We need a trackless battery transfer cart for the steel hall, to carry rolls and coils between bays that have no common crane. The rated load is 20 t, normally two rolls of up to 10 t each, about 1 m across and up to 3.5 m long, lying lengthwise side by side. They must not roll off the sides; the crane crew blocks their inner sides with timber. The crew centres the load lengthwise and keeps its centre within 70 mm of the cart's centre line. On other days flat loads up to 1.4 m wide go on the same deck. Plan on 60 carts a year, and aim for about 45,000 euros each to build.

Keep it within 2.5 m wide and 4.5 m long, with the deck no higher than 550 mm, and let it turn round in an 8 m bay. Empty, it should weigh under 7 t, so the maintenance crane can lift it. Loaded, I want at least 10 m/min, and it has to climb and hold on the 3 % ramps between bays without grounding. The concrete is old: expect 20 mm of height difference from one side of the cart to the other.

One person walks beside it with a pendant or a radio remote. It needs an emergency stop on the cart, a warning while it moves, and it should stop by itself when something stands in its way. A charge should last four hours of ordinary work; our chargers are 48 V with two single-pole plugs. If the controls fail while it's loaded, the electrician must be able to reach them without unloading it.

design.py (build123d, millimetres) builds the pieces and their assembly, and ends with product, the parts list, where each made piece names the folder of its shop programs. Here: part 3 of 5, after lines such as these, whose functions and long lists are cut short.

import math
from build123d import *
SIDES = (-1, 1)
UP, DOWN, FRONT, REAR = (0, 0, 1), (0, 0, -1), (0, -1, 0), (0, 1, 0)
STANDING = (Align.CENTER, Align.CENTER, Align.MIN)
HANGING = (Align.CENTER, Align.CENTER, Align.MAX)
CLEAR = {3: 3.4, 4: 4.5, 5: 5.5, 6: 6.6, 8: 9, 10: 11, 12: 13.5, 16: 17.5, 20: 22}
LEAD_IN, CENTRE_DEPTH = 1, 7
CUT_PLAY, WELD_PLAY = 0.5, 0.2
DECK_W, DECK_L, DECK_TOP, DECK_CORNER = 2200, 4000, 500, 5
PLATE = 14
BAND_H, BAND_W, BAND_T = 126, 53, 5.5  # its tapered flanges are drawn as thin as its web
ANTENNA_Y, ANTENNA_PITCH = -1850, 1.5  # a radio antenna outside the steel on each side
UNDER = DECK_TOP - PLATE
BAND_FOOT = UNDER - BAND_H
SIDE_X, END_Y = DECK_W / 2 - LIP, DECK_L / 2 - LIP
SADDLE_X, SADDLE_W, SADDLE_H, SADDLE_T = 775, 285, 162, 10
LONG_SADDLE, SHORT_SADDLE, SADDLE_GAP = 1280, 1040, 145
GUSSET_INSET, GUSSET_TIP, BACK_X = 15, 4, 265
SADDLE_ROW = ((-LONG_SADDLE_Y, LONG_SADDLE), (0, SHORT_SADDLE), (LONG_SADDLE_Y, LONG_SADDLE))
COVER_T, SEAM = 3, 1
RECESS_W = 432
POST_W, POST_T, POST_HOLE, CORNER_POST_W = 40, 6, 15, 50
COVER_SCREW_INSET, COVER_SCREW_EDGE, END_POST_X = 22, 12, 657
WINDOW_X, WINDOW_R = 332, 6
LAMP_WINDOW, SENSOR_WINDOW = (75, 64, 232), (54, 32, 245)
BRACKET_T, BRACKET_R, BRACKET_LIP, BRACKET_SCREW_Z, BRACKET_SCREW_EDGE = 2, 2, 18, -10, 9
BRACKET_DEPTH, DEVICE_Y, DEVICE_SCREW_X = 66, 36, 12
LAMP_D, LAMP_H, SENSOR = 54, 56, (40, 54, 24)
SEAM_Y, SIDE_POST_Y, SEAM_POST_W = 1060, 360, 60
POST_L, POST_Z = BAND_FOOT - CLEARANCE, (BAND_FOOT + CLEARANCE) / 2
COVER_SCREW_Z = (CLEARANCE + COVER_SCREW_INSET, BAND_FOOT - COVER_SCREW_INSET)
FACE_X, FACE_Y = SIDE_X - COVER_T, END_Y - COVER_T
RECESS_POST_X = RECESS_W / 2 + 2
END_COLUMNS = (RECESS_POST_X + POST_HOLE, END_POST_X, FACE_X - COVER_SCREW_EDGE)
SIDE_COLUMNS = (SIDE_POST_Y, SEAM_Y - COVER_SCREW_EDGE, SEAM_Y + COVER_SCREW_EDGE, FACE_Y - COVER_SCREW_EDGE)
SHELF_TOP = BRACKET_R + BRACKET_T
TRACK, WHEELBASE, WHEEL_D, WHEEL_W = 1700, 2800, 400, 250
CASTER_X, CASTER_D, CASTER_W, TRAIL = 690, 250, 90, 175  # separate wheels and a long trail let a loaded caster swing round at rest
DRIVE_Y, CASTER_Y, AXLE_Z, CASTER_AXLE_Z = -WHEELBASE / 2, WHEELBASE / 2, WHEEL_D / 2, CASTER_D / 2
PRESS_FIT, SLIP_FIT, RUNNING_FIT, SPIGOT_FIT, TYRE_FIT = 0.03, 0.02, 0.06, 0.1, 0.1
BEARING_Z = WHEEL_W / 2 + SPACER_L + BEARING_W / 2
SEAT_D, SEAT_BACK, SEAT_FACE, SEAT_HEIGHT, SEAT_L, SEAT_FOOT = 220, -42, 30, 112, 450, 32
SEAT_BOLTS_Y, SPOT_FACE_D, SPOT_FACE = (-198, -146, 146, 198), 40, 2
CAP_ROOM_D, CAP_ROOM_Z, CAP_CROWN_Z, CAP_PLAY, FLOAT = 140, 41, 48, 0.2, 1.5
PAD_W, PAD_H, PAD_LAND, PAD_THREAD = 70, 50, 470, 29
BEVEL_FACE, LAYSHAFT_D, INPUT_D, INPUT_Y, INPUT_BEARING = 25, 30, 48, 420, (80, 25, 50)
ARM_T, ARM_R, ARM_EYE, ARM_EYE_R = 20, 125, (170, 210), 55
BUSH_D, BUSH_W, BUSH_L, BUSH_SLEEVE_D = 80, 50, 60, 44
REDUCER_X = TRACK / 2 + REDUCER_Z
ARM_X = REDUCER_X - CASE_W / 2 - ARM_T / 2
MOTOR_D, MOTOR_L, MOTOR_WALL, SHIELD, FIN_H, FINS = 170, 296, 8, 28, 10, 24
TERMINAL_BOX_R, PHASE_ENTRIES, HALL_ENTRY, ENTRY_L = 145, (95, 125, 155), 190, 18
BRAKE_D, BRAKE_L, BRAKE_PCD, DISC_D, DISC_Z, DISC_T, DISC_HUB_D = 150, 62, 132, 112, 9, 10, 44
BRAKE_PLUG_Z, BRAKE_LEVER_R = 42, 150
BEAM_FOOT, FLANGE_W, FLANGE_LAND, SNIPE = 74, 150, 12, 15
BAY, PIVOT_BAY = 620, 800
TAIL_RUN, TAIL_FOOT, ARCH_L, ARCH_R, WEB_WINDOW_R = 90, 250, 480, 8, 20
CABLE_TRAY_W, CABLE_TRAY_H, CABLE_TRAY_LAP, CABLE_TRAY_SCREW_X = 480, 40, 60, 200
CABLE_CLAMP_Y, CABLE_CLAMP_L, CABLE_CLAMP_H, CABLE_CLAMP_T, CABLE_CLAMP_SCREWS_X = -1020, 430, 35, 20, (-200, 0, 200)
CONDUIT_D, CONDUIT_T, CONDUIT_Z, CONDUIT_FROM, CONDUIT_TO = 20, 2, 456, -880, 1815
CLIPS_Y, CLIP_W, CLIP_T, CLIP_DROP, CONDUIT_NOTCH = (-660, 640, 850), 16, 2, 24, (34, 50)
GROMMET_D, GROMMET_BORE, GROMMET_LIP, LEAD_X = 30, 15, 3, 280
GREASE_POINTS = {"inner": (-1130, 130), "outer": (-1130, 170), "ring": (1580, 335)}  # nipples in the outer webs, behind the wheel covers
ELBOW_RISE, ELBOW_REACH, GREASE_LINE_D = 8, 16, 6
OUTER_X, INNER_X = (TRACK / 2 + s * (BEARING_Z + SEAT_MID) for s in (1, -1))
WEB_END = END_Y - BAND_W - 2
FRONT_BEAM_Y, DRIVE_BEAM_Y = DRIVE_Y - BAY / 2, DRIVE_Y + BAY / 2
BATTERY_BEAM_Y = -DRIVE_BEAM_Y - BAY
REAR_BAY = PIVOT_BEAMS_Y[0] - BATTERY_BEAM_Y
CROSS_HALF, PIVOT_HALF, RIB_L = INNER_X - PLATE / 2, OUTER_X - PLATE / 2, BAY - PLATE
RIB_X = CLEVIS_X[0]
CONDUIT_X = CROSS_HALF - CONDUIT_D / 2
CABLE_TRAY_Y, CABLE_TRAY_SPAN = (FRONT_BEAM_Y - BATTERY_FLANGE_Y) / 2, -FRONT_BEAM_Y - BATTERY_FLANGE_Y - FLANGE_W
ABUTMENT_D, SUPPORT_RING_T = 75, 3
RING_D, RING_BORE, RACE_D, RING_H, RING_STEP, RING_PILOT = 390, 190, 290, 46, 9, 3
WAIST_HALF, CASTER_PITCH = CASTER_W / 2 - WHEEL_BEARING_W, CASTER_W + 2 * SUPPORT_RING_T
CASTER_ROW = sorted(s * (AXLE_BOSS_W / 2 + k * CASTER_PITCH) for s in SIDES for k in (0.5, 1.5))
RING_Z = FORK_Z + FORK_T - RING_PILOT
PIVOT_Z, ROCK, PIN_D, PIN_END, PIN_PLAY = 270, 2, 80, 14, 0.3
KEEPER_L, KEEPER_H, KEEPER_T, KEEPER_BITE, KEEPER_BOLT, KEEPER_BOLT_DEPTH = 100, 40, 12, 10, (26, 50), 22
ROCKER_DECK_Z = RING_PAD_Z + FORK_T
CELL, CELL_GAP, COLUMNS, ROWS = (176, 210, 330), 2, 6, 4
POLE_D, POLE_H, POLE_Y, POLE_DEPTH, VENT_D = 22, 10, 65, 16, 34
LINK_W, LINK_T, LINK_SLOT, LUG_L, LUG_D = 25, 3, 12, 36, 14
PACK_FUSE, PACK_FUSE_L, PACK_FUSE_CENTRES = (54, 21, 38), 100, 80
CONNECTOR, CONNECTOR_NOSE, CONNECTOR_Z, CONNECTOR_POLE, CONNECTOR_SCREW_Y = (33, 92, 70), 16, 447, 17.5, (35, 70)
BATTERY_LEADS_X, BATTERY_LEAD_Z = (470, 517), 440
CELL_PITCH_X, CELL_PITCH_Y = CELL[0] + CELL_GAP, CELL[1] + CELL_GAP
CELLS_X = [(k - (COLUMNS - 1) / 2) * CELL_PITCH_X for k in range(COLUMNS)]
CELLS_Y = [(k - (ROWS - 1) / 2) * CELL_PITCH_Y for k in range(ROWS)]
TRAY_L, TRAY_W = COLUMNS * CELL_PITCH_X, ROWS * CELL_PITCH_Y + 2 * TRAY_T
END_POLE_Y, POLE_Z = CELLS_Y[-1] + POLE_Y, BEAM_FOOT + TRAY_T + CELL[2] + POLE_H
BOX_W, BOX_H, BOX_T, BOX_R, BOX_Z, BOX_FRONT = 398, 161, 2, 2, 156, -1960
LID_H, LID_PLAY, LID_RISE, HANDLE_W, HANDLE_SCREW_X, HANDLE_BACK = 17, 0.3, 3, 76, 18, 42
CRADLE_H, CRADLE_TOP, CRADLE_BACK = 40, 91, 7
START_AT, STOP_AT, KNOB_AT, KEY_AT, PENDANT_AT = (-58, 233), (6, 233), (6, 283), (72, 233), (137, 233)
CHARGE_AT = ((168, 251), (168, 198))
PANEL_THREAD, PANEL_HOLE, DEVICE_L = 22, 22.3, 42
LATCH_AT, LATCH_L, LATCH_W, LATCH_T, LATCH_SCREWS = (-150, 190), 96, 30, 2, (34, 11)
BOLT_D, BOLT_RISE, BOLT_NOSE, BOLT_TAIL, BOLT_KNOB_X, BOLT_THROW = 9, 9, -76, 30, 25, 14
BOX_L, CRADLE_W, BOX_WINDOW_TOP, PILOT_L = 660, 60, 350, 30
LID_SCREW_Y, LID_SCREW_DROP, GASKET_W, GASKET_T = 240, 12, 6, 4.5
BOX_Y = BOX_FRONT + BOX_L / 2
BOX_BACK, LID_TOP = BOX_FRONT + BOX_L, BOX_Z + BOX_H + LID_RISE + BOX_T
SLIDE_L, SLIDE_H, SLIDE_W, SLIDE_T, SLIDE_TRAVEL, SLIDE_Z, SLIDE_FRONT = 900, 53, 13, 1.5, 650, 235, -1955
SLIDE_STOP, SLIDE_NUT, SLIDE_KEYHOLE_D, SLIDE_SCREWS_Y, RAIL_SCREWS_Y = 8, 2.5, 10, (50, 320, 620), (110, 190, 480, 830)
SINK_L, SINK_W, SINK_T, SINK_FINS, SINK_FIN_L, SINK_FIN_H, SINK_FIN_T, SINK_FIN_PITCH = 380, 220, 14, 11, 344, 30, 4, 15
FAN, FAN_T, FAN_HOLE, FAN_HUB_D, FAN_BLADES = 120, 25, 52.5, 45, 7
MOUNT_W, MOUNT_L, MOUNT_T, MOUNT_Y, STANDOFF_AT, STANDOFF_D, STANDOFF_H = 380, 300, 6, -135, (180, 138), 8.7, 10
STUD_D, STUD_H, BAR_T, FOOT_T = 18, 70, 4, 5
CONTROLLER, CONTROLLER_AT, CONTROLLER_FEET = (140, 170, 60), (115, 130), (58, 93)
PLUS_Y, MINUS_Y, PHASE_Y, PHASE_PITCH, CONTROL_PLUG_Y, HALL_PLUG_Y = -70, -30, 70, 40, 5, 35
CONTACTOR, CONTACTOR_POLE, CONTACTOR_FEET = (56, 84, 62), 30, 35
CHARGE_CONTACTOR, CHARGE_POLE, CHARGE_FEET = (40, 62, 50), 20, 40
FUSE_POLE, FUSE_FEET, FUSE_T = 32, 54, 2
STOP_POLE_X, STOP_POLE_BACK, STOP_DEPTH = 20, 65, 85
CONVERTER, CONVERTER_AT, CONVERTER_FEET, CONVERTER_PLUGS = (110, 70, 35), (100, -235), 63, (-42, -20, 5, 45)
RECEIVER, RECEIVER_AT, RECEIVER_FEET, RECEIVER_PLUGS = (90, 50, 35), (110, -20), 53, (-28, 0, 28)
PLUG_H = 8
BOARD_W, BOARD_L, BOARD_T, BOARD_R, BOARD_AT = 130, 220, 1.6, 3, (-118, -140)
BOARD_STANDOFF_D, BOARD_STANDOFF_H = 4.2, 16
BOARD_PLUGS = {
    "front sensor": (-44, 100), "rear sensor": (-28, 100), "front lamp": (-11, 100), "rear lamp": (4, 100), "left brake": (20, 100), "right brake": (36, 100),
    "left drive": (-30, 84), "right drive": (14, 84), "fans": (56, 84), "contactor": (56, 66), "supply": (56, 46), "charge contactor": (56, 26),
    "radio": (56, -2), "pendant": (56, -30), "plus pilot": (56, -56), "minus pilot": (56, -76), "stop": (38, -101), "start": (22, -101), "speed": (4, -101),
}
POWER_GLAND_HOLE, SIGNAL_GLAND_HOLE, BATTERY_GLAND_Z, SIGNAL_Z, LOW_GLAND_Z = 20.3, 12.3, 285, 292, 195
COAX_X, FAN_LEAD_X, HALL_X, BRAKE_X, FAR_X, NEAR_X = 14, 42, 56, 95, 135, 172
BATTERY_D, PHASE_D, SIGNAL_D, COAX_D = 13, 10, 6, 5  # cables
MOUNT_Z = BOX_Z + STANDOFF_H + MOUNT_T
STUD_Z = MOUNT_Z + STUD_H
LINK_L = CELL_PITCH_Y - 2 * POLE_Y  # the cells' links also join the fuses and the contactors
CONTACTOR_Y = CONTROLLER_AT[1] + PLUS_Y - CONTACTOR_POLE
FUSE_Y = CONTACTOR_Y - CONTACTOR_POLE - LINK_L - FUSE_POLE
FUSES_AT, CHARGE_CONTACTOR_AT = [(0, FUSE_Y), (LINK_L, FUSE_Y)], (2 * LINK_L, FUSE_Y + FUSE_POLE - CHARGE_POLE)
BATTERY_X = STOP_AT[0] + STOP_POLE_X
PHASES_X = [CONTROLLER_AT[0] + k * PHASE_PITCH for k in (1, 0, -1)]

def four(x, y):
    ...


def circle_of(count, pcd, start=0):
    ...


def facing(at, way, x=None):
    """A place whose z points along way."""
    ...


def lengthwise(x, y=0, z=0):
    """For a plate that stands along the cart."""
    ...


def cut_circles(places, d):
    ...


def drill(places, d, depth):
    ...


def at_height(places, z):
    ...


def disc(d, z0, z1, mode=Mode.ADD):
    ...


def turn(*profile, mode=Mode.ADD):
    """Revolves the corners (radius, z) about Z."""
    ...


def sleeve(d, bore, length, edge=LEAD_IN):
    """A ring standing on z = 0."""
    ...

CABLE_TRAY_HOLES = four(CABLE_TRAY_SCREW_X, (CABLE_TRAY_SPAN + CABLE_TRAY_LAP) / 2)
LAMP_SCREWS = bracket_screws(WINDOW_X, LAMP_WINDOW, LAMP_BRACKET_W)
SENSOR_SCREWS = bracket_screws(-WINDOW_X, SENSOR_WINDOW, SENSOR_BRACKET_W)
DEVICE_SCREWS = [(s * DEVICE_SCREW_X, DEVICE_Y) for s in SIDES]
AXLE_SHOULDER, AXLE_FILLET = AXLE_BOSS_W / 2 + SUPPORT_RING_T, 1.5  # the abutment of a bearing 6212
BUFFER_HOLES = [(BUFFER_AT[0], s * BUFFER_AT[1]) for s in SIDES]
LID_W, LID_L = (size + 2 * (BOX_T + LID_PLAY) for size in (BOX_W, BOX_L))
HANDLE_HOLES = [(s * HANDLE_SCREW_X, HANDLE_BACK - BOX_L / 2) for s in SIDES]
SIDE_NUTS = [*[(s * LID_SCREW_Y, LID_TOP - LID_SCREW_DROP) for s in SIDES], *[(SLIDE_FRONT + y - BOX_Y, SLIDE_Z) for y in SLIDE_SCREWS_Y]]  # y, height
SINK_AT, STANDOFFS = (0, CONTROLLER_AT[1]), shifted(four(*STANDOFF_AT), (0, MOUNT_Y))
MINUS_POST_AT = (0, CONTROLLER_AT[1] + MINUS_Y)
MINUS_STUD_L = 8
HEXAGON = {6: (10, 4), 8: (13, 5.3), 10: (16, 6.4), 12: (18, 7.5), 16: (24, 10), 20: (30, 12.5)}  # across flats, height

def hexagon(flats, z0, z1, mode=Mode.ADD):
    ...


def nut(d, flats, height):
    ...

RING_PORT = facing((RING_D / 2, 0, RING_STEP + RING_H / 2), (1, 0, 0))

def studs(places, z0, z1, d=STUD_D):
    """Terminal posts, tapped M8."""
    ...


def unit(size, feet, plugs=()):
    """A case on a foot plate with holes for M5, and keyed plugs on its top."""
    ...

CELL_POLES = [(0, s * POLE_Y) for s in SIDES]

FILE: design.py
def connector_half():
    """It lies against x = 0, and its nose goes into the other half along -y."""
    depth, length, height = CONNECTOR
    with BuildPart() as part:
        Box(depth, length, height, align=(Align.MAX, Align.MIN, Align.CENTER))
        with Locations((0, 0, height / 4)):
            Box(depth, CONNECTOR_NOSE, height / 2, align=(Align.MAX, Align.MAX, Align.CENTER))
        with Locations((0, 0, -height / 4)):
            Box(depth, CONNECTOR_NOSE, height / 2, align=(Align.MAX, Align.MIN, Align.CENTER), mode=Mode.SUBTRACT)
        drill([facing((0, y, 0), (1, 0, 0)) for y in CONNECTOR_SCREW_Y], CLEAR[6], depth)
    return part.part


def make_battery_socket():
    return connector_half()


def make_battery_plug():
    return connector_half()


def make_fan():  # it hangs from z = 0 and blows upward, through a finger guard; its rotor is drawn as part of it
    with BuildPart() as part:
        with BuildSketch():
            RectangleRounded(FAN, FAN, FOOT_T)
            Circle(FAN / 2 - 2, mode=Mode.SUBTRACT)
            cut_circles(four(FAN_HOLE, FAN_HOLE), CLEAR[4])
        extrude(amount=-FAN_T)
        disc(FAN_HUB_D, -FAN_T, -2)
        with PolarLocations((FAN_HUB_D + FAN) / 4 - 3, FAN_BLADES):
            with Locations((0, 0, 1 - FAN_T / 2)):
                Box((FAN - FAN_HUB_D) / 2, 22, 1.5, rotation=(40, 0, 0))
        with BuildSketch(Plane.XY.offset(-FAN_T)):
            for r in range(FAN // 2 - 8, FAN_HUB_D // 2, -8):
                Circle(r)
                Circle(r - 2, mode=Mode.SUBTRACT)
            Rectangle(FAN - 2, 4)
            Rectangle(4, FAN - 2)
        extrude(amount=2)
    return part.part


def slide_lug(x0, x1, y):
    """The end stops of a slide: one on each side of its middle."""
    with Locations(*[(x0, y, s * SLIDE_H / 5) for s in SIDES]):
        Box(x1 - x0, SLIDE_STOP, 6, align=(Align.MIN, Align.MIN, Align.CENTER))


def slide_section(*corners, length):
    """Extrudes the upper half of a section (x, z), and its mirror image, along +y."""
    with BuildSketch(Plane.XZ) as section:
        Polygon(*corners, *[(x, -z) for x, z in corners[::-1]], align=None)
    extrude(section.sketch, length, dir=REAR)


SLIDE_BACK, SLIDE_RACE, SLIDE_LIP_X, RUNNER_L = SLIDE_W - SLIDE_T, SLIDE_H / 2 - SLIDE_T, 2.5, SLIDE_L - BOX_T


def make_slide_channel():
    edge, lip = SLIDE_H / 2, SLIDE_RACE - 3
    with BuildPart() as part:
        slide_section((SLIDE_W, edge), (SLIDE_LIP_X, edge), (SLIDE_LIP_X, lip), (SLIDE_LIP_X + SLIDE_T, lip), (SLIDE_LIP_X + SLIDE_T, SLIDE_RACE), (SLIDE_BACK, SLIDE_RACE), length=SLIDE_L)
        with Locations((SLIDE_W, SLIDE_L, 0)):
            Box(SLIDE_W - SLIDE_LIP_X, SLIDE_L - RUNNER_L, SLIDE_H, align=(Align.MAX, Align.MAX, Align.CENTER))
        slide_lug(FOOT_T, SLIDE_BACK, RUNNER_L - SLIDE_TRAVEL - 2 * SLIDE_STOP)
        nuts = [facing((SLIDE_W, y, 0), (1, 0, 0)) for y in RAIL_SCREWS_Y]
        with Locations(*nuts):
            Cylinder(4.5, SLIDE_T + SLIDE_NUT, align=HANGING)
        drill(nuts, 5, SLIDE_T + SLIDE_NUT)
        drill([facing((SLIDE_W, y, 0), (1, 0, 0)) for y in SLIDE_SCREWS_Y], SLIDE_KEYHOLE_D, SLIDE_T)
    return part.part


def make_slide_runner():  # its two rows of balls are drawn as part of it
    near, far, race, edge = SLIDE_LIP_X + SLIDE_T + SPIGOT_FIT, SLIDE_BACK - SPIGOT_FIT, SLIDE_RACE - SPIGOT_FIT, SLIDE_RACE - 6
    with BuildPart() as part:
        slide_section((0, edge), (near, edge), (near, race), (far, race), (far, edge - SLIDE_T), (SLIDE_T, edge - SLIDE_T), length=RUNNER_L)
        slide_lug(SLIDE_T, SLIDE_BACK - 3, RUNNER_L - SLIDE_STOP)
        drill([facing((SLIDE_T, y, 0), (1, 0, 0)) for y in SLIDE_SCREWS_Y], CLEAR[4], SLIDE_T)
    return part.part


def make_pack_fuse():  # stands in for one cell link, and guards the pack's leads
    with BuildPart() as part:
        with BuildSketch():
            Rectangle(PACK_FUSE_L, PACK_FUSE[1])
            with Locations(*[(s * PACK_FUSE_CENTRES / 2, 0) for s in SIDES]):
                SlotOverall(LINK_SLOT, CLEAR[8], mode=Mode.SUBTRACT)
        extrude(amount=LINK_T)
        Box(*PACK_FUSE, align=STANDING)
    return part.part


def make_minus_post():
    with BuildPart() as part:
        disc(6, -MINUS_STUD_L, 0)
        hexagon(26, 0, STUD_H - POLE_H)
        studs([(0, 0)], STUD_H - POLE_H, STUD_H)
    return part.part


def make_converter():
    with BuildPart() as part:
        unit(CONVERTER, [(s * CONVERTER_FEET, 0) for s in SIDES], [(x, 0) for x in CONVERTER_PLUGS])
    return part.part


def make_radio_receiver():
    with BuildPart() as part:
        unit(RECEIVER, [(s * RECEIVER_FEET, 0) for s in SIDES], [(x, 0) for x in RECEIVER_PLUGS])
    return part.part


def make_antenna():
    with BuildPart() as part:
        turn((0, -10), (6, -10), (6, 0), (22, 0), (22, 5), (16, 12), (0, 12))
    return part.part


def make_lid_gasket():  # drawn free; the box's rim squeezes it by a third
    with BuildPart() as part:
        with BuildSketch():
            Rectangle(LID_W - 2 * BOX_T, LID_L - 2 * BOX_T)
        extrude(amount=GASKET_T)
        fillet(part.edges().group_by(Axis.Z)[-1], BOX_R)
        Box(LID_W - 2 * (BOX_T + GASKET_W), LID_L - 2 * (BOX_T + GASKET_W), GASKET_T, align=STANDING, mode=Mode.SUBTRACT)
    return part.part


def make_box_standoff():
    return sleeve(STANDOFF_D, 6, STANDOFF_H, edge=0)


def make_board_standoff():
    return sleeve(BOARD_STANDOFF_D, 3, BOARD_STANDOFF_H, edge=0)


def gland(d, flats, height, bore):
    with BuildPart() as part:
        disc(d, -8, 5.5)
        hexagon(flats, 0, 3.5)
        turn((0, 5.5), (0.556 * flats, 5.5), (0.556 * flats, height - 5), (d / 2, height), (0, height))
        Hole(bore / 2)
    return part.part


def make_power_gland():
    return gland(20, 24, 28, 13.5)


def make_signal_gland():
    return gland(12, 15, 22, 6.5)


def make_power_gland_nut():
    return nut(20, 26, 5)


def make_signal_gland_nut():
    return nut(12, 18, 6)


def make_grommet():
    with BuildPart() as part:
        Cylinder(GROMMET_D / 2, PLATE)
        disc(GROMMET_D + 2 * GROMMET_LIP, PLATE / 2, PLATE / 2 + GROMMET_LIP)
        disc(GROMMET_D + 2 * GROMMET_LIP, -PLATE / 2 - GROMMET_LIP, -PLATE / 2)
        Hole(GROMMET_BORE / 2)
    return part.part


def make_conduit_bush():  # guards the cable at a conduit's mouth
    with BuildPart() as part:
        disc(CONDUIT_D - 2 * CONDUIT_T, -CLIP_W, 0)
        disc(CONDUIT_D, 0, GROMMET_LIP)
        Hole(CONDUIT_D / 2 - 2 * CONDUIT_T)
    return part.part


def make_conduit_clip():  # the conduit lies along Z, the wall is x = -radius, the screw is below
    r = CONDUIT_D / 2
    with BuildPart() as part:
        with BuildSketch():
            Circle(r + CLIP_T)
            Circle(r, mode=Mode.SUBTRACT)
            split(bisect_by=Plane.YZ)
            Polygon((0, -r), (-r, -r), (-r, -CLIP_DROP - 9), (CLIP_T - r, -CLIP_DROP - 9), (CLIP_T - r, -r - CLIP_T), (0, -r - CLIP_T), align=None)
        extrude(amount=CLIP_W / 2, both=True)
        drill([facing((CLIP_T - r, -CLIP_DROP, 0), (1, 0, 0))], CLEAR[6], CLIP_T)
    return part.part


# Bought: what shows on the panel and behind the windows; z points out of the panel

def panel_body(front=0):
    """The M22 neck, and the contacts behind it."""
    disc(PANEL_THREAD, -14, front)
    disc(PANEL_THREAD - 3, -DEVICE_L, -14)


def make_panel_nut():
    return nut(PANEL_THREAD, 26, 4)


def make_button_guard():
    with BuildPart() as part:
        turn((PANEL_HOLE / 2, 0), (23, 0), (23, 8), (21, 11), (17, 11), (16, 2), (PANEL_HOLE / 2, 2))
    return part.part


def make_start_button():
    with BuildPart() as part:
        panel_body(2)
        turn((0, 2), (14, 2), (14, 8), (11, 10), (0, 10))
    return part.part

STOP_POLES = [facing((s * STOP_POLE_X, STUD_Z - STOP_AT[1], -STOP_POLE_BACK), REAR) for s in SIDES]
STOP_STEM = (8, 14, 24)  # M8, from, to


def make_emergency_disconnect():
    with BuildPart() as part:
        with Locations((0, 0, -BOX_T)):
            Box(60, 60, DEVICE_L - BOX_T, align=HANGING)
        with Locations((0, -13, -DEVICE_L)):
            Box(64, 34, STOP_DEPTH - DEVICE_L, align=HANGING)
        with Locations(*STOP_POLES):
            Box(POLE_D, POLE_D, POLE_H, align=HANGING)
        drill(STOP_POLES, 8, POLE_DEPTH)
        disc(PANEL_THREAD, -BOX_T, 6)
        disc(12, 6, STOP_STEM[1])
        disc(*STOP_STEM)
    return part.part


def make_stop_mushroom():
    with BuildPart() as part:
        turn((0, 0), (9, 0), (10, 8), (20, 9), (20, 15), (17, 19), (10, 21), (0, 21.5))
        disc(STOP_STEM[0], 0, 12, Mode.SUBTRACT)
    return part.part


def make_speed_knob():
    with BuildPart() as part:
        panel_body()
        turn((0, 0), (17, 0), (17, 5), (12, 7), (11, 22), (0, 22))
        with PolarLocations(12.5, 12):
            with Locations((0, 0, 8)):
                Cylinder(2, 14, align=STANDING, mode=Mode.SUBTRACT)
    return part.part


def make_key_switch():
    with BuildPart() as part:
        panel_body()
        turn((0, 0), (13, 0), (13, 3), (11, 5), (8, 5), (8, 8), (0, 8))
        with Locations((0, 0, 8)):
            Box(2, 10, 6, align=HANGING, mode=Mode.SUBTRACT)
    return part.part


def make_pendant_socket():
    with BuildPart() as part:
        panel_body()
        disc(27, 0, 3)
        disc(20, 3, 13)
        disc(15, 3, 13, Mode.SUBTRACT)
        with Locations(*at_height([*circle_of(6, 9), (0, 0)], 3)):
            Cylinder(0.8, 7, align=STANDING)
    return part.part


def make_charge_socket():  # the charger's plug works a pilot switch in its neck
    with BuildPart() as part:
        disc(PANEL_THREAD, -14, 0)
        disc(PANEL_THREAD - 2, -PILOT_L, -14)
        turn((0, 0), (15, 0), (15, 6), (12, 12), (0, 12))
        Hole(7)
    return part.part


def make_charge_contact():
    with BuildPart() as part:
        disc(14, -DEVICE_L, 11)
        disc(8, -8, 11, Mode.SUBTRACT)
    return part.part


def make_latch_plate():
    with BuildPart() as part:
        Box(LATCH_L, LATCH_W, LATCH_T, align=STANDING)
        for x0, x1 in ((-LATCH_L / 2, -20), (0, BOLT_KNOB_X - 2.5), (BOLT_TAIL + BOLT_THROW, LATCH_L / 2)):
            with BuildSketch(Plane.YZ.offset(x0)):
                Rectangle(BOLT_D + 4, BOLT_RISE, align=(Align.CENTER, Align.MIN))
                with Locations((0, BOLT_RISE)):
                    Circle(BOLT_D / 2 + 2)
            extrude(amount=x1 - x0)
        drill([facing((BOLT_TAIL, 0, BOLT_RISE), (1, 0, 0))], BOLT_D + 0.2, LATCH_L)
        drill(at_height(four(*LATCH_SCREWS), LATCH_T), CLEAR[3], LATCH_T)
    return part.part


def make_latch_bolt():
    with BuildPart() as part:
        with Locations(facing((BOLT_NOSE, 0, BOLT_RISE), (1, 0, 0))):
            Cylinder(BOLT_D / 2, BOLT_TAIL - BOLT_NOSE, align=STANDING)
        chamfer(part.edges().sort_by(Axis.X)[0], LEAD_IN)
        with Locations(facing((BOLT_KNOB_X, 0, BOLT_RISE), REAR)):
            Cylinder(2.5, 38, align=STANDING)
        with Locations((BOLT_KNOB_X, 40, BOLT_RISE)):
            Sphere(5.5)
    return part.part


def make_lid_handle():  # folded down toward the front; the origin is between its screws
    with BuildPart() as part:
        Box(HANDLE_W - 16, 24, LATCH_T, align=STANDING)
        with Locations(facing((0, -12, 5), (1, 0, 0))):
            Cylinder(5, HANDLE_W - 24)
        with BuildSketch(Plane.XY.offset(2)):
            with Locations((0, -25)):
                RectangleRounded(HANDLE_W, 32, 11)
                RectangleRounded(HANDLE_W - 12, 20, 5, mode=Mode.SUBTRACT)
        extrude(amount=6)
        drill([(s * HANDLE_SCREW_X, 0, LATCH_T) for s in SIDES], CLEAR[4], LATCH_T)
    return part.part


DEVICE_THREADS, DEVICE_PLUG_Z, DEVICE_PLUG_Y = [(s * DEVICE_SCREW_X, 0) for s in SIDES], 12, 40


def device_fittings():
    """Two threads from below, and an M12 plug at the back."""
    with Locations(facing((0, 0, DEVICE_PLUG_Z), REAR)):
        Cylinder(6, DEVICE_PLUG_Y, align=STANDING)
    drill([facing((x, y, 0), DOWN) for x, y in DEVICE_THREADS], 4, 8)


def make_alarm_lamp():
    with BuildPart() as part:
        disc(LAMP_D, 0, 20)
        disc(LAMP_D - 6, 20, LAMP_H)
        fillet(part.edges().sort_by(Axis.Z)[-1], 14)
        device_fittings()
    return part.part


def make_obstacle_sensor():
    with BuildPart() as part:
        Box(*SENSOR, align=STANDING)
        fillet(part.edges().filter_by(Axis.Y), 3)
        drill([facing((s * 9, -SENSOR[1] / 2, SENSOR[2] / 2), FRONT) for s in SIDES], 14, 1.5)  # lenses
        device_fittings()
    return part.part


# Places

HALF_TURNS = (Rot(0, 0, 180), Location())  # left or rear, then right or front
SEATS = [(s, e) for s in SIDES for e in SIDES]  # side of the cart, then inner or outer
SADDLES = [(Pos(s * SADDLE_X, middle, DECK_TOP) * turned, length) for s, turned in zip(SIDES, HALF_TURNS) for middle, length in SADDLE_ROW]
LONG, SHORT = ([at for at, length in SADDLES if length == wanted] for wanted in (LONG_SADDLE, SHORT_SADDLE))
BACK_AT = lengthwise(BACK_X, 0, SADDLE_H / 2)
RIBS_X = (-RIB_X, 0, RIB_X)
GRID_Y = (-BATTERY_BEAM_Y - BAY / 2, BATTERY_BEAM_Y + REAR_BAY / 2)
BEAM_RIBS_Y = (TAIL_RUN + PLATE - WEB_END, FRONT_BEAM_Y, DRIVE_BEAM_Y, *GRID_Y, *[s * y for s in SIDES for y in (BATTERY_BEAM_Y / 3, BATTERY_BEAM_Y)])
SILLS = {kind: [turned * Pos(x, -END_Y, window[2]) for turned in HALF_TURNS] for kind, x, window in (("lamp", WINDOW_X, LAMP_WINDOW), ("sensor", -WINDOW_X, SENSOR_WINDOW))}
ON_SHELF = Pos(0, DEVICE_Y, SHELF_TOP)
MOUNT = Pos(0, BOX_Y, MOUNT_Z)
BOARD_Z = MOUNT_Z - MOUNT_T + BOARD_STANDOFF_H
EYE_AT = (DRIVE_Y + ARM_EYE[0], AXLE_Z + ARM_EYE[1])
CONNECTOR_AT, SINK = Pos(TRAY_L / 2, 0, CONNECTOR_Z), MOUNT * Pos(SINK_AT)
CABLE_TRAY_Z = BEAM_FOOT - PLATE - COVER_T
LOOP_Y, FAN_Z = -625, MOUNT_Z - SINK_T - SINK_FIN_H
DRAWER = "control box"


def on_shaft(s, z=0, way=1):
    """On a drive shaft, z outward from the middle of its wheel, keyways up."""
    return facing((s * (TRACK / 2 + z), DRIVE_Y, AXLE_Z), (s * way, 0, 0), UP)


def on_seat(s, e, z=0):
    return on_shaft(s, e * BEARING_Z, e) * Pos(0, 0, z)


def on_bearing(s, e):
    """The inner bearing stands clear of its seat's shoulder."""
    return on_seat(s, e, FLOAT * (e < 0))


def on_reducer(s, y=0):
    return lengthwise(s * REDUCER_X, DRIVE_Y + y, AXLE_Z)


def on_motor(s, z=0):
    """The terminal box looks toward the middle of the cart."""
    return facing((s * REDUCER_X, DRIVE_Y + INPUT_Y + z, AXLE_Z), REAR, (-s, 0, 0))


def on_swivel(s, z):
    return Pos(s * CASTER_X, CASTER_Y, z)


def on_ring(s, z):
    """The same, with x toward the side of the cart."""
    return on_swivel(s, z) * HALF_TURNS[s > 0]


def on_sway_pin(s, y=0, way=1):
    return facing((s * CASTER_X, CASTER_Y + TRAIL + way * y, CASTER_AXLE_Z), (0, way, 0), UP)


def on_axle(s, x=0, way=1):
    return facing((s * CASTER_X + x, CASTER_Y + TRAIL, CASTER_AXLE_Z), (way, 0, 0), UP)


def in_wheels(z):
    """z from the middle of each caster wheel toward both of its faces."""
    return [on_axle(s, x + way * z, way) for s in SIDES for x in CASTER_ROW for way in SIDES]


def on_pivot(s, y):
    return facing((0, CASTER_Y + s * y, PIVOT_Z), (0, s, 0), (s, 0, 0))


def post_at(x, y, along, inward):
    return facing((x, y, POST_Z), Vector(along).cross(Vector(inward)), along)


def on_panel(at, z=0):
    return facing((at[0], BOX_FRONT - z, at[1]), FRONT, (1, 0, 0))


def in_box(x, y, z):
    return Vector(x, BOX_Y + y, z)


def on_slide(s, x=0, y=0):
    """x from the wall of the box, y from the front of the slide; z points outward."""
    return facing((s * (BOX_W / 2 + x), SLIDE_FRONT + y, SLIDE_Z), (s, 0, 0), (0, 0, -s))


def in_drawer(at):
    return abs(at.X) < BOX_W / 2 + SLIDE_W and at.Y < BOX_BACK + 1 and CRADLE_TOP < at.Z < BAND_FOOT


def on_clevis(s, e, x=0):
    """On the axis of a torque bolt, x from the face of the inner or outer rib."""
    return facing((s * (ARM_X + e * (BUSH_L / 2 + PLATE + x)), *EYE_AT), (s * e, 0, 0))


def grease_ports(s):
    """The elbow on a bearing, and its mate inside the outer web."""
    crown = AXLE_Z - SEAT_D / 2 + SPOT_FACE
    ports = {name: facing((s * (TRACK / 2 + e * BEARING_Z), DRIVE_Y, crown), DOWN, REAR) for name, e in (("inner", -1), ("outer", 1))}
    ports["ring"] = facing((s * (CASTER_X + RING_D / 2 - LEAD_IN), CASTER_Y, RING_Z + RING_PORT.position.Z), (s, 0, 0), FRONT)
    return {name: (ports[name], facing((s * PIVOT_HALF, y, z), (-s, 0, 0), FRONT)) for name, (y, z) in GREASE_POINTS.items()}


COVER_POSTS = [
    post_at(RECESS_POST_X, -FACE_Y, (1, 0, 0), REAR),
    *[post_at(s * RECESS_POST_X, FACE_Y, (s, 0, 0), FRONT) for s in SIDES],
    *[post_at(s * (END_POST_X - POST_HOLE), e * FACE_Y, (s, 0, 0), (0, -e, 0)) for s, e in SEATS],
    *[post_at(s * FACE_X, e * (SIDE_POST_Y - POST_HOLE), (0, e, 0), (-s, 0, 0)) for s, e in SEATS],
]
COVER_SCREWS = [
    *[facing((s * x, e * END_Y, z), (0, e, 0)) for s, e in SEATS for x in END_COLUMNS for z in COVER_SCREW_Z],
    *[facing((s * SIDE_X, e * y, z), (s, 0, 0)) for s, e in SEATS for y in SIDE_COLUMNS for z in COVER_SCREW_Z],
    *[facing((x, CABLE_TRAY_Y + y, CABLE_TRAY_Z), DOWN) for x, y in CABLE_TRAY_HOLES],
]
WINDOW_SCREWS = [
    *[turned * facing((x, -END_Y - BRACKET_T, z), FRONT) for turned in HALF_TURNS for x, z in LAMP_SCREWS + SENSOR_SCREWS],
    *[sill * facing((x, y, BRACKET_R), DOWN) for sill in SILLS["lamp"] + SILLS["sensor"] for x, y in DEVICE_SCREWS],
]
LID_SCREWS = [
    *[facing(in_box(x, y, LID_TOP - LID_SCREW_DROP), (x, 0, 0)) for x, y in four(LID_W / 2, LID_SCREW_Y)],
    *[Pos(in_box(x, y, LID_TOP + LATCH_T)) for x, y in HANDLE_HOLES],
]
CLINCH_NUTS = [
    *[turned * facing((x, -FACE_Y, z), REAR) for turned in HALF_TURNS for x, z in LAMP_SCREWS + SENSOR_SCREWS],
    *[facing(in_box(s * (BOX_W / 2 - BOX_T), y, z), (-s, 0, 0)) for s in SIDES for y, z in SIDE_NUTS],
    *[facing(in_box(x, y, LID_TOP - BOX_T), DOWN) for x, y in HANDLE_HOLES],
]
SLIDES = [Pos(s * BOX_W / 2, SLIDE_FRONT, SLIDE_Z) * Rot(0, 180 * (s < 0), 0) for s in SIDES]
SUPPORT_RINGS = [on_axle(s, x + way * CASTER_W / 2, way) for s in SIDES for x in CASTER_ROW for way in SIDES if abs(x + way * CASTER_W / 2) > AXLE_SHOULDER]
BUFFERS = [on_ring(s, ROCKER_DECK_Z) * Pos(p) for s in SIDES for p in BUFFER_HOLES]
ROW_LINKS = [Pos((CELLS_X[k] + CELLS_X[k + 1]) / 2, (-1) ** (k + 1) * END_POLE_Y, POLE_Z) for k in range(COLUMNS - 1)]
CELL_LINKS = [Pos(x, y + CELL_PITCH_Y / 2, POLE_Z) * Rot(0, 0, 90) for x in CELLS_X for y in CELLS_Y[:-1]]
FUSED_LINK = len(CELL_LINKS) // 2
FUSE_IN_Y, FUSE_OUT_Y = (FUSE_Y + s * FUSE_POLE for s in SIDES)
BOX_LINKS = [  # main fuse to contactor, main fuse to charge fuse, charge fuse to charge contactor
    Pos(in_box(x, y, STUD_Z)) * Rot(0, 0, angle) for x, y, angle in ((0, FUSE_OUT_Y + LINK_L / 2, 90), (LINK_L / 2, FUSE_IN_Y, 0), (1.5 * LINK_L, FUSE_OUT_Y, 0))]
STOP_POLE_Y, PHASE_POLE_Y, STOP_OUT_X = STOP_POLE_BACK - BOX_L / 2, CONTROLLER_AT[1] + PHASE_Y, STOP_AT[0] - STOP_POLE_X
TO_FUSE = math.degrees(math.atan2(FUSE_IN_Y - STOP_POLE_Y, -STOP_OUT_X))
LUGS = {  # place of the bolt, and the way that the cable leaves
    **{("battery", s): (Vector(s * CELLS_X[-1], END_POLE_Y, POLE_Z), angle) for s, angle in zip(SIDES, (-20, -45))},
    **{("phase", s * x): (in_box(s * x, PHASE_POLE_Y, STUD_Z), 90) for s in SIDES for x in PHASES_X},
    "minus": (in_box(*MINUS_POST_AT, STUD_Z + BAR_T), 90),
    "charge minus": (in_box(CONTROLLER_AT[0], MINUS_POST_AT[1], STUD_Z + BAR_T), 0),
    "disconnect in": (in_box(BATTERY_X, STOP_POLE_Y, STUD_Z), 90),
    "disconnect out": (in_box(STOP_OUT_X, STOP_POLE_Y, STUD_Z), TO_FUSE),
    "fuse in": (in_box(0, FUSE_IN_Y, STUD_Z + LINK_T), TO_FUSE + 180),
    "charge plus": (in_box(CHARGE_CONTACTOR_AT[0], CHARGE_CONTACTOR_AT[1] - CHARGE_POLE, STUD_Z), -90),
}
TERMINAL_BOLTS = [
    *[Pos(x, y + dy, POLE_Z + LINK_T) for x in CELLS_X for y in CELLS_Y for _, dy in CELL_POLES],
    *[Pos(at) * Pos(0, 0, LINK_T) for at, _ in LUGS.values() if at.Z < POLE_Z],
    *[Pos(in_box(x, y, STUD_Z + LINK_T)) for x, y in ((0, FUSE_OUT_Y + LINK_L), (LINK_L, FUSE_IN_Y), *[(k * LINK_L, FUSE_OUT_Y) for k in range(3)])],
    *[Pos(in_box(k * CONTROLLER_AT[0], CONTROLLER_AT[1] + PLUS_Y, STUD_Z + BAR_T)) for k in (-1, 0, 1)],
    Pos(in_box(-CONTROLLER_AT[0], MINUS_POST_AT[1], STUD_Z + BAR_T)),
]

placed = {}


def copies(make, places):
    """Copies of a piece at its places; they are noted under the piece's name."""
    part = make()
    name = make.__name__.removeprefix("make_").replace("_", " ").capitalize()
    placed[name] = [(f"{name}-{k}", at, at * part) for k, at in enumerate(places, 1)]
    return [copy for _, _, copy in placed[name]]


def named(*pieces, where=lambda at: True):
    return [name for piece in pieces for name, at, _ in placed[piece] if where(at.position)]


def on(s):
    return lambda at: s * at.X > 0


def joined(kind, piece, *others):
    """Joins each copy of a piece to the copies of the others that it touches."""
    def box(copy):
        corners = copy.bounding_box(optimal=False)
        return list(zip(corners.min - Vector(1, 1, 1), corners.max))

    ours, theirs = ([(name, copy, box(copy)) for p in group for name, _, copy in placed[p]] for group in ([piece], others))
    return [[a, b, kind] for a, one, near in ours for b, two, far in theirs
            if all(p0 < q1 and q0 < p1 for (p0, p1), (q0, q1) in zip(near, far)) and one.distance_to(two) < WELD_PLAY]


def put(names, way, travel):
    return {"put": names, "from": list(way), "travel": travel}


def from_below(names, *moves):
    """Lifted into the frame, then moved into place."""
    return {"put": names, "path": [*map(list, moves), [0, 0, -UNDER]]}


def along_axis(piece, travel, where=lambda at: True, sign=1):
    """Steps that bring copies in along their own z."""
    ways = {}
    for name, at, _ in placed[piece]:
        if where(at.position):
            ways.setdefault(tuple(round(sign * v) for v in at.z_axis.direction), []).append(name)
    return [put(names, way, travel) for way, names in ways.items()]


def group(name, steps, way, travel):
    return [{"group": name, "steps": steps}, put(["@" + name], way, travel)]


def cable(d, finish, body, corners, onward=()):
    """A cable from corner to corner on a body, and onward on the frame; each bend is rounded to a little over three diameters."""
    points, bodies = [Vector(c) for c in (*corners, *onward)], [body] * len(corners) + ["frame"] * len(onward)
    ways = [(b - a).normalized() for a, b in zip(points, points[1:])]
    through = [(body, points[0], ways[0])]
    for carrier, corner, u, v in zip(bodies[1:], points[1:], ways, ways[1:]):
        lead = 3.3 * d * math.tan(math.radians(u.get_angle(v)) / 2)
        through += [(carrier, corner - u * lead, u), (carrier, corner + v * lead, v)] if lead > 0.5 else [(carrier, corner, v)]
    through.append((bodies[-1], points[-1], ways[-1]))
    return {"d": d, "finish": finish + " rubber", "through": [[carrier, list(p), list(way)] for carrier, p, way in through]}


def lug(name):
    """The mouth of a cable lug."""
    at, angle = LUGS[name]
    return at + Vector(LUG_L, 0, LUG_D / 2).rotate(Axis.Z, angle)


def moved(point, x=None, y=None, z=None):
    return Vector(*(old if new is None else new for old, new in zip(point, (x, y, z))))


def header(name):
    x, y = BOARD_PLUGS[name]
    return in_box(BOARD_AT[0] + x, BOARD_AT[1] + y, BOARD_Z + BOARD_T)


def plug(unit_at, size, x=0, y=0):
    return in_box(unit_at[0] + x, unit_at[1] + y, MOUNT_Z + size[2] + PLUG_H)


def behind(at):
    return Vector(at[0], BOX_FRONT + DEVICE_L, at[1])


def motor_entry(s, z, reach=TERMINAL_BOX_R):
    return Vector(s * (REDUCER_X - reach - ENTRY_L), DRIVE_Y + INPUT_Y + z, AXLE_Z)


def over(a, b, z):
    """Up from one plug, across at a height, and down to another."""
    return [a, moved(a, z=z), moved(b, z=z), b]


def to_board(start, name, reach):
    """From the back of a panel device to its header."""
    return [start, moved(start, y=start.Y + reach), moved(header(name), z=start.Z), header(name)]


def up_to_board(start, name, reach, z):
    """The same, over what stands between."""
    return [start, *over(moved(start, y=start.Y + reach), header(name), z)]


def through_gland(x, z):
    return [Vector(x, BOX_BACK - 60, z), Vector(x, BOX_BACK + 40, z)]


def out_of_box(name, x):
    """From a header to its gland in the back wall."""
    start, high = header(name), SIGNAL_Z + 12
    return [start, moved(start, z=high), moved(start, x=x, y=start.Y + 40, z=high), (x, BOX_BACK - 120, high), *through_gland(x, SIGNAL_Z)]


def loop(d, x, z):
    """Back from the control box, down, forward through the clamp on the tray, and up and out to the side: the bend rolls along the tray as the box is drawn out."""
    low, high = CABLE_TRAY_Z + COVER_T + d / 2, CABLE_TRAY_Z + 18 + 7 * d
    ahead, aside = CABLE_CLAMP_Y - 50 - 0.7 * (NEAR_X - abs(x)), math.copysign(CABLE_TRAY_W / 2 + 10, x) + x / 4
    return [Vector(p) for p in ((x, LOOP_Y, z), (x, LOOP_Y, low), (x, ahead, low), (x, ahead, high), (aside, ahead, high))]


def to_motor(d, x, z, entry):
    way = loop(d, x, z)
    return [*way, moved(entry, x=way[-1].X), entry]


def to_device(s, e):
    """The last corners before a lamp or sensor, on the side s at the end e."""
    sill = (LAMP_WINDOW if s != e else SENSOR_WINDOW)[2]
    end = Vector(s * WINDOW_X, e * (END_Y - DEVICE_Y - DEVICE_PLUG_Y), sill + SHELF_TOP + DEVICE_PLUG_Z)
    return [moved(end, y=end.Y - e * 50), end]


def power_cables():
    runs = []
    for s, colour, name, lead_x, cross_y, cross_z in zip(SIDES, ("black", "red"), ("minus", "disconnect in"), BATTERY_LEADS_X, (LOOP_Y + 45, LOOP_Y + 75), (305, 325)):
        start, way = lug(name), loop(BATTERY_D, s * BATTERY_X, BATTERY_GLAND_Z)
        socket, pole = (CONNECTOR_AT.position + Vector(-CONNECTOR[0] / 2, e * CONNECTOR[1], -s * CONNECTOR_POLE) for e in (1, -1))
        inside = [start, moved(start, y=start.Y + 30), (s * BATTERY_X, start.Y + 110, BATTERY_GLAND_Z), through_gland(s * BATTERY_X, BATTERY_GLAND_Z)[1]]
        runs.append(cable(BATTERY_D, colour, DRAWER, inside, [
            *way, moved(way[-1], z=cross_z), moved(way[-1], y=cross_y, z=cross_z), (lead_x, cross_y, cross_z), (lead_x, cross_y, BATTERY_LEAD_Z),
            (lead_x, -END_POLE_Y, BATTERY_LEAD_Z), moved(pole, y=2 * pole.Y), pole]))
        start, lane_y = lug(("battery", s)), END_POLE_Y - POLE_Y / 2
        across = [moved(start, x=-CELLS_X[-1] + 90, y=lane_y), moved(start, x=CELLS_X[-1] - 55, y=lane_y)] * (s < 0)
        runs.append(cable(BATTERY_D, colour, "frame", [start, *across, moved(socket, y=lane_y - 30 - 10 * s), socket]))
        for x, z in zip(PHASES_X, PHASE_ENTRIES):
            start = lug(("phase", s * x))
            runs.append(cable(PHASE_D, "orange", DRAWER, [start, through_gland(start.X, start.Z)[1]], to_motor(PHASE_D, start.X, start.Z, motor_entry(s, z))))
    runs.append(cable(BATTERY_D, "red", DRAWER, [lug("disconnect out"), lug("fuse in")]))
    a, b = behind(CHARGE_AT[0]), lug("charge plus")
    runs.append(cable(8, "red", DRAWER, [a, moved(a, y=a.Y + 40), moved(b, y=b.Y - 40), b]))
    a, b, wall_x = behind(CHARGE_AT[1]), lug("charge minus"), MOUNT_W / 2
    runs.append(cable(8, "black", DRAWER, [a, moved(a, y=a.Y + 30), (wall_x, a.Y + 100, b.Z), moved(b, x=wall_x), b]))
    return runs


def signal_cables():
    low, high, top = STUD_Z + 26, SIGNAL_Z + 6, SIGNAL_Z + 20
    plus_in, minus_in, enable, supply = (plug(CONVERTER_AT, CONVERTER, x=x) for x in CONVERTER_PLUGS)
    radio, *aerials = (plug(RECEIVER_AT, RECEIVER, x=x) for x in RECEIVER_PLUGS)
    live = LUGS["disconnect out"][0] + Vector(0, 0, LINK_T + HEXAGON[8][1])
    key, pilots = behind(KEY_AT), [Vector(x - 9, BOX_FRONT + PILOT_L, z) for x, z in CHARGE_AT]
    fans = [in_box(s * (CONTROLLER_AT[0] - FAN / 2), CONTROLLER_AT[1], FAN_Z - FAN_T / 2) for s in SIDES]
    fan_lead, (fan_in, fan_out) = fans[1] + Vector(FAN / 6, FAN / 2, 0), through_gland(FAN_LEAD_X, LOW_GLAND_Z)
    inside = [
        (4, "red", over(live, plus_in, top)),
        (4, "black", over(in_box(CONTROLLER_AT[0] / 2, MINUS_POST_AT[1], STUD_Z + BAR_T), minus_in, low + 12)),
        (4, "grey", [key, moved(key, y=enable.Y - 30), moved(enable, y=enable.Y - 30, z=key.Z), moved(enable, z=key.Z), enable]),
        (6, "grey", over(supply, header("supply"), high)),
        (5, "grey", over(plug((0, CONTACTOR_Y), CONTACTOR), header("contactor"), low + 8)),
        (4, "grey", over(plug(CHARGE_CONTACTOR_AT, CHARGE_CONTACTOR), header("charge contactor"), top)),
        (5, "grey", over(radio, header("radio"), high)),
        (5, "grey", up_to_board(behind(PENDANT_AT), "pendant", 25, high)),
        *[(4, "grey", up_to_board(at, name, reach, top)) for at, name, reach in zip(pilots, ("plus pilot", "minus pilot"), (20, 40))],
        (4, "grey", to_board(behind(START_AT), "start", 35)),
        (4, "grey", to_board(behind(KNOB_AT), "speed", 35)),
        (4, "grey", to_board(Vector(STOP_AT[0], BOX_FRONT + STOP_DEPTH, STOP_AT[1] - 15), "stop", 18)),
        (5, "black", fans),
        (5, "black", [fan_lead, moved(fan_lead, y=fan_lead.Y + 40), moved(fan_out, z=fan_lead.Z), fan_out, *over(fan_in, header("fans"), high)]),
    ]
    runs = [cable(d, colour, DRAWER, corners) for d, colour, corners in inside]
    for s, side, near, far, aerial in zip(SIDES, ("left", "right"), ("front sensor", "front lamp"), ("rear lamp", "rear sensor"), aerials):
        at = (s * CONTROLLER_AT[0], CONTROLLER_AT[1])
        control, hall = (plug(at, CONTROLLER, y=y) for y in (CONTROL_PLUG_Y, HALL_PLUG_Y))
        sensors, brake = motor_entry(s, HALL_ENTRY), motor_entry(s, MOTOR_L + BRAKE_PLUG_Z, BRAKE_D / 2)
        cross_y, under_ribs, band_z, band_y = CONDUIT_FROM - 85, BAND_FOOT - 20, UNDER - BAND_H / 2, BAND_W / 2 - END_Y
        rear_end, coax_out = to_device(s, 1), through_gland(s * COAX_X, LOW_GLAND_Z)
        lead, coax = ([(s * LEAD_X, y, SIGNAL_Z + e * SIGNAL_D / 2) for y in (BOX_BACK, FRONT_BEAM_Y - 50)] for e in SIDES)
        runs += [
            cable(8, "grey", DRAWER, [control, moved(control, z=low + 4), moved(control, y=BOX_Y, z=low + 4), moved(header(side + " drive"), z=low + 4), header(side + " drive")]),
            cable(SIGNAL_D, "grey", DRAWER, [hall, moved(hall, z=low + 4), (s * HALL_X, BOX_BACK - 110, low + 4), *through_gland(s * HALL_X, SIGNAL_Z)], to_motor(SIGNAL_D, s * HALL_X, SIGNAL_Z, sensors)),
            cable(SIGNAL_D, "black", DRAWER, out_of_box(side + " brake", s * BRAKE_X), to_motor(SIGNAL_D, s * BRAKE_X, SIGNAL_Z, brake)),
            cable(SIGNAL_D, "black", DRAWER, out_of_box(near, s * NEAR_X), [*loop(SIGNAL_D, s * NEAR_X, SIGNAL_Z), *lead, *to_device(s, -1)]),
            cable(SIGNAL_D, "black", DRAWER, out_of_box(far, s * FAR_X), [
                *loop(SIGNAL_D, s * FAR_X, SIGNAL_Z), (s * LEAD_X, cross_y, under_ribs), (s * CONDUIT_X, cross_y, under_ribs), (s * CONDUIT_X, cross_y, CONDUIT_Z),
                (s * CONDUIT_X, CONDUIT_TO + 30, CONDUIT_Z), (s * CONDUIT_X, CONDUIT_TO + 30, rear_end[0].Z), moved(rear_end[0], y=CONDUIT_TO + 30), rear_end[1]]),
            cable(COAX_D, "black", DRAWER, [*over(aerial, coax_out[0], top), coax_out[1]], [
                *loop(COAX_D, s * COAX_X, LOW_GLAND_Z), *coax, (s * RECESS_W, ANTENNA_Y + 30, SIGNAL_Z), (s * RECESS_W, ANTENNA_Y, band_z), (s * RECESS_W, band_y, band_z),
                (s * (SIDE_X - 35), band_y, band_z), (s * (SIDE_X - 35), ANTENNA_Y, band_z), (s * (SIDE_X - 10), ANTENNA_Y, band_z)]),
        ]
    return runs


def grease_lines():
    runs, past_tyre = [], DRIVE_Y + WHEEL_D / 2 + 15
    for s in SIDES:
        mouths = {name: [(at * Pos(ELBOW_REACH, 0, ELBOW_RISE)).position for at in pair] for name, pair in grease_ports(s).items()}
        for name, (a, b) in mouths.items():
            if name == "ring":  # its bow follows the rocker
                runs.append(cable(GREASE_LINE_D, "black", "rocker", [a, moved(a, y=a.Y - 80)], [moved(b, y=a.Y - 80), b]))
            else:
                round_tyre = [moved(a, y=past_tyre)] if name == "inner" else [moved(a, y=a.Y + 90)]
                runs.append(cable(GREASE_LINE_D, "black", "frame", [a, *round_tyre, moved(b, y=past_tyre), b]))
    return runs


# Order of assembly

def frame_steps():
    """The frame is welded upside down, on its deck."""
    layers = [("Beam top",), ("Lifting boss", "Inner web"), ("Front web", "Drive web", "Battery web"), ("Pivot web",), ("Beam rib", "Arch rib"), ("Outer web",), ("Side ledge",), ("End ledge",),
              ("Battery hanger", "Deck rib", "Torque rib", "Grid rib", "Rear grid rib", "Bay rib", "Rocker stop", "End rib", "Rear end rib"), ("Grid cross rib",), ("Front pivot stay", "Rear pivot stay")]
    on_web = lambda s: lambda at: abs(s * at.X - PIVOT_HALF) < 1
    return [
        {"put": named("Deck plate")},
        *[put(named(*layer), DOWN, 450) for layer in layers],
        *[from_below(named("Wheel pad", where=lambda at: abs(at.X - s * x) < 1), (s * e * PAD_W, 0, 0)) for s in SIDES for e, x in zip(SIDES, (INNER_X, OUTER_X))],
        put(named("Cross flange", "Pivot flange"), DOWN, 450),
        put(named("Beam flange"), DOWN, 450),
        *[from_below(named("Pivot boss", where=lambda at: s * (at.Y - CASTER_Y) > 0), (0, s * 220, 0)) for s in SIDES],
        put(named("Conduit"), REAR, 2900),
        *along_axis("End band", 100, sign=-1),
        *along_axis("Side band", 100, sign=-1),
        put(named("Cover post", "Latch post", "Corner post", "Seam post"), DOWN, 320),
        put(named("Cradle bar"), DOWN, 60),
        put(named("Box rail"), FRONT, 980),
        from_below(named("Grommet"), (0, -170, 0)),
        *[from_below(named("Conduit bush", where=lambda at: s * at.X > 0 > at.Y), (0, -30, 0), (-s * 60, 0, 0)) for s in SIDES],
        from_below(named("Conduit bush", where=lambda at: at.Y > 0), (0, 40, 0), (0, 0, -150), (0, 100, 0)),
        *[from_below(named(piece, where=lambda at: s * at.X > 0 and at.Z > BAND_FOOT), (-s * 50, 0, 0)) for s in SIDES for piece in ("Conduit clip", "M6 screw")],
        put(named("Dowel"), DOWN, 300),
        *[from_below(named("Grease elbow", where=on_web(s)), (-s * 20, 0, 0), (0, -100, 0)) for s in SIDES],
        *along_axis("Grease nipple", 80),
        *along_axis("Antenna", 30),
    ]

def drive_steps(s):
    """A drive unit is built on the bench and lifted in whole."""
    side, outward, inward = ("left", "right")[s > 0], (s, 0, 0), (-s, 0, 0)
    here = lambda *pieces: named(*pieces, where=on(s))
    wheel = [{"put": here("Drive wheel core")}, put(here("Drive tyre band", "Drive tyre"), outward, 260)]
    gearmotor = [
        {"put": here("Reducer case", "Reducer output", "Reducer second shaft", "Reducer first shaft", "Reducer input")},
        *group(f"{side} torque arm", [{"put": here("Torque arm")}, put(here("Torque bush"), outward, 60)], inward, 60),
        put(here("Arm bolt"), inward, 50),
        *group(f"{side} motor", [
            {"put": here("Motor housing", "Motor stator", "Hall sensor ring", "Motor rotor")},
            put(here("Motor key", "Brake key"), inward, 200),
            put(here("Brake magnet", "Brake disc"), REAR, 70),
            put(here("Brake screw"), REAR, 90),
        ], REAR, 80),
        put(here("Motor screw"), REAR, 400),
    ]
    steps = [{"put": here("Drive shaft")}, put(here("Wheel key"), UP, 30), *group(f"{side} wheel", wheel, outward, 360)]
    for e, end, cap in ((1, "outer", "Blind cap"), (-1, "inner", "Seal cap")):
        way, at_seat = (s * e, 0, 0), lambda at: e * (s * at.X - TRACK / 2) > 0 and s * at.X > 0
        there = lambda *pieces: named(*pieces, where=at_seat)
        seal = there("Shaft seal")
        seat = [{"put": there("Bearing seat")}, put(seal[:1], way, 90), put(named("Grease elbow", where=lambda at: at_seat(at) and abs(at.Y - DRIVE_Y) < 1), DOWN, 20)]
        spacer = put(there("Shaft spacer"), way, 320)
        bearing = [*group(f"{side} {end} seat", seat, way, 350), put(there("Bearing inner ring", "Bearing outer ring"), way, 320)]
        if e > 0:
            steps += [spacer, *bearing, put(here("Shaft locknut"), way, 40), put(there(cap), way, 40)]
        else:
            steps += [*bearing, spacer, *group(f"{side} seal cap", [{"put": there(cap)}, put(seal[1:], way, 20)], way, 280)]
        steps.append(put(there("Cap bolt"), way, 280))
    steps += [put(here("Reducer key"), UP, 220), *group(f"{side} gearmotor", gearmotor, inward, 260), put(here("End washer"), inward, 40), put(here("End bolt"), inward, 70)]
    washers, past_reducer = here("Torque washer"), (0, -350, 0)
    return [
        *group(f"{side} drive", steps, DOWN, 450), put(here("Seat bolt"), DOWN, 300), from_below(washers[:1], (-s * 60, 0, 0)), from_below(here("Torque bolt"), (-s * 240, 0, 0)),
        from_below(washers[1:], (s * 45, 0, 0), past_reducer), from_below(here("Torque nut"), (s * 45, 0, 0), past_reducer),
    ]


def caster_steps(s):
    """The slewing ring is bolted under the rocker, then the fork with its wheels under the ring."""
    side = ("left", "right")[s > 0]
    here = lambda *pieces: named(*pieces, where=on(s))
    steps = [
        {"put": here("Fork plate")}, put(here("Fork leg"), DOWN, 40), *group(f"{side} axle", [{"put": here("Caster axle")}, put(here("Sway bush"), REAR, 100)], DOWN, 120),
        put(here("Sway pin"), REAR, 180), *along_axis("Circlip", 20, on(s)),
    ]
    for k in sorted(range(len(CASTER_ROW)), key=lambda k: abs(CASTER_ROW[k])):
        x = CASTER_ROW[k]
        within = lambda *pieces: named(*pieces, where=lambda at: abs(at.X - s * CASTER_X - x) < CASTER_PITCH / 2)
        wheel = [{"put": within("Caster wheel core")}, put(within("Caster tyre band", "Caster tyre"), (1, 0, 0), 100)]
        for face, way in enumerate(((-1, 0, 0), (1, 0, 0))):
            rings = named("Support ring", where=lambda at: abs(at.X - s * CASTER_X - x - way[0] * CASTER_W / 2) < SUPPORT_RING_T)
            wheel += [put([within("Wheel bearing inner ring")[face], within("Wheel bearing outer ring")[face]], way, 30), *[put([ring], way, 10) for ring in rings]]
            wheel += [put(within("Bearing spacer"), (1, 0, 0), 80)] * (face == 0)
        steps += group(f"{side} caster wheel {k + 1}", wheel, (math.copysign(1, x), 0, 0), 240)
    steps += along_axis("Axle locknut", 30, on(s))
    elbow = named("Grease elbow", where=lambda at: s * at.X > 0 and abs(at.Y - CASTER_Y) < 1)
    return [
        *group(f"{side} slewing ring", [{"put": here("Slewing inner ring", "Slewing outer ring")}, put(elbow, (s, 0, 0), 20)], DOWN, 260), put(here("Ring bolt"), DOWN, 260),
        *group(f"{side} caster", steps, DOWN, 260), put(here("Fork screw"), UP, 130), put(here("Buffer plate", "Rocker buffer"), UP, 70),
    ]


def rocker_steps():
    steps = [
        {"put": named("Rocker plate")}, put(named("Ring pad"), DOWN, 40), put(named("Rocker rib"), DOWN, 30), *along_axis("Rocker web", 40), put(named("Rocker boss"), REAR, 750),
        put(named("Rocker floor"), DOWN, 40), *along_axis("Rocker bush", 100), *caster_steps(-1), *caster_steps(1),
    ]
    return [
        *group("rocker unit", steps, DOWN, 480), put(named("Rocker shim"), DOWN, 320), put(named("Rocker pin"), REAR, 1100),
        {"put": named("Keeper plate"), "path": [[0, 0, -2 * KEEPER_BITE], [0, 300, 0]]}, put(named("Keeper bolt"), REAR, 300),
    ]


def battery_steps():
    """The finished pack is lowered through the deck by crane, and plugged in."""
    high = lambda at: at.Z > POLE_Z - 1
    pack = [
        {"put": named("Battery tray")}, put(named("Tray skid"), DOWN, 20), *[put(named("Tray end", where=on(s)), (s, 0, 0), 30) for s in SIDES], put(named("Cell"), UP, 420),
        put(named("Cell link", "Row link", "Pack fuse", "Cable lug", where=high), UP, 70), put(named("Terminal bolt", where=high), UP, 80),
        put(named("Battery socket"), UP, 80), put(named("Connector screw"), (-1, 0, 0), 50),
    ]
    hatch = [{"put": named("Battery hatch")}, put(named("Battery rib"), DOWN, 20), put(named("Hatch plug"), UP, 20)]
    return [
        *group("battery", pack, UP, 460), put(named("Tray washer"), UP, 100), put(named("Tray bolt"), UP, 100),
        {"put": named("Battery plug"), "path": [[0, -3 * CONNECTOR_NOSE, 0], [0, 0, 120]]}, *group("hatch", hatch, UP, 80),
    ]
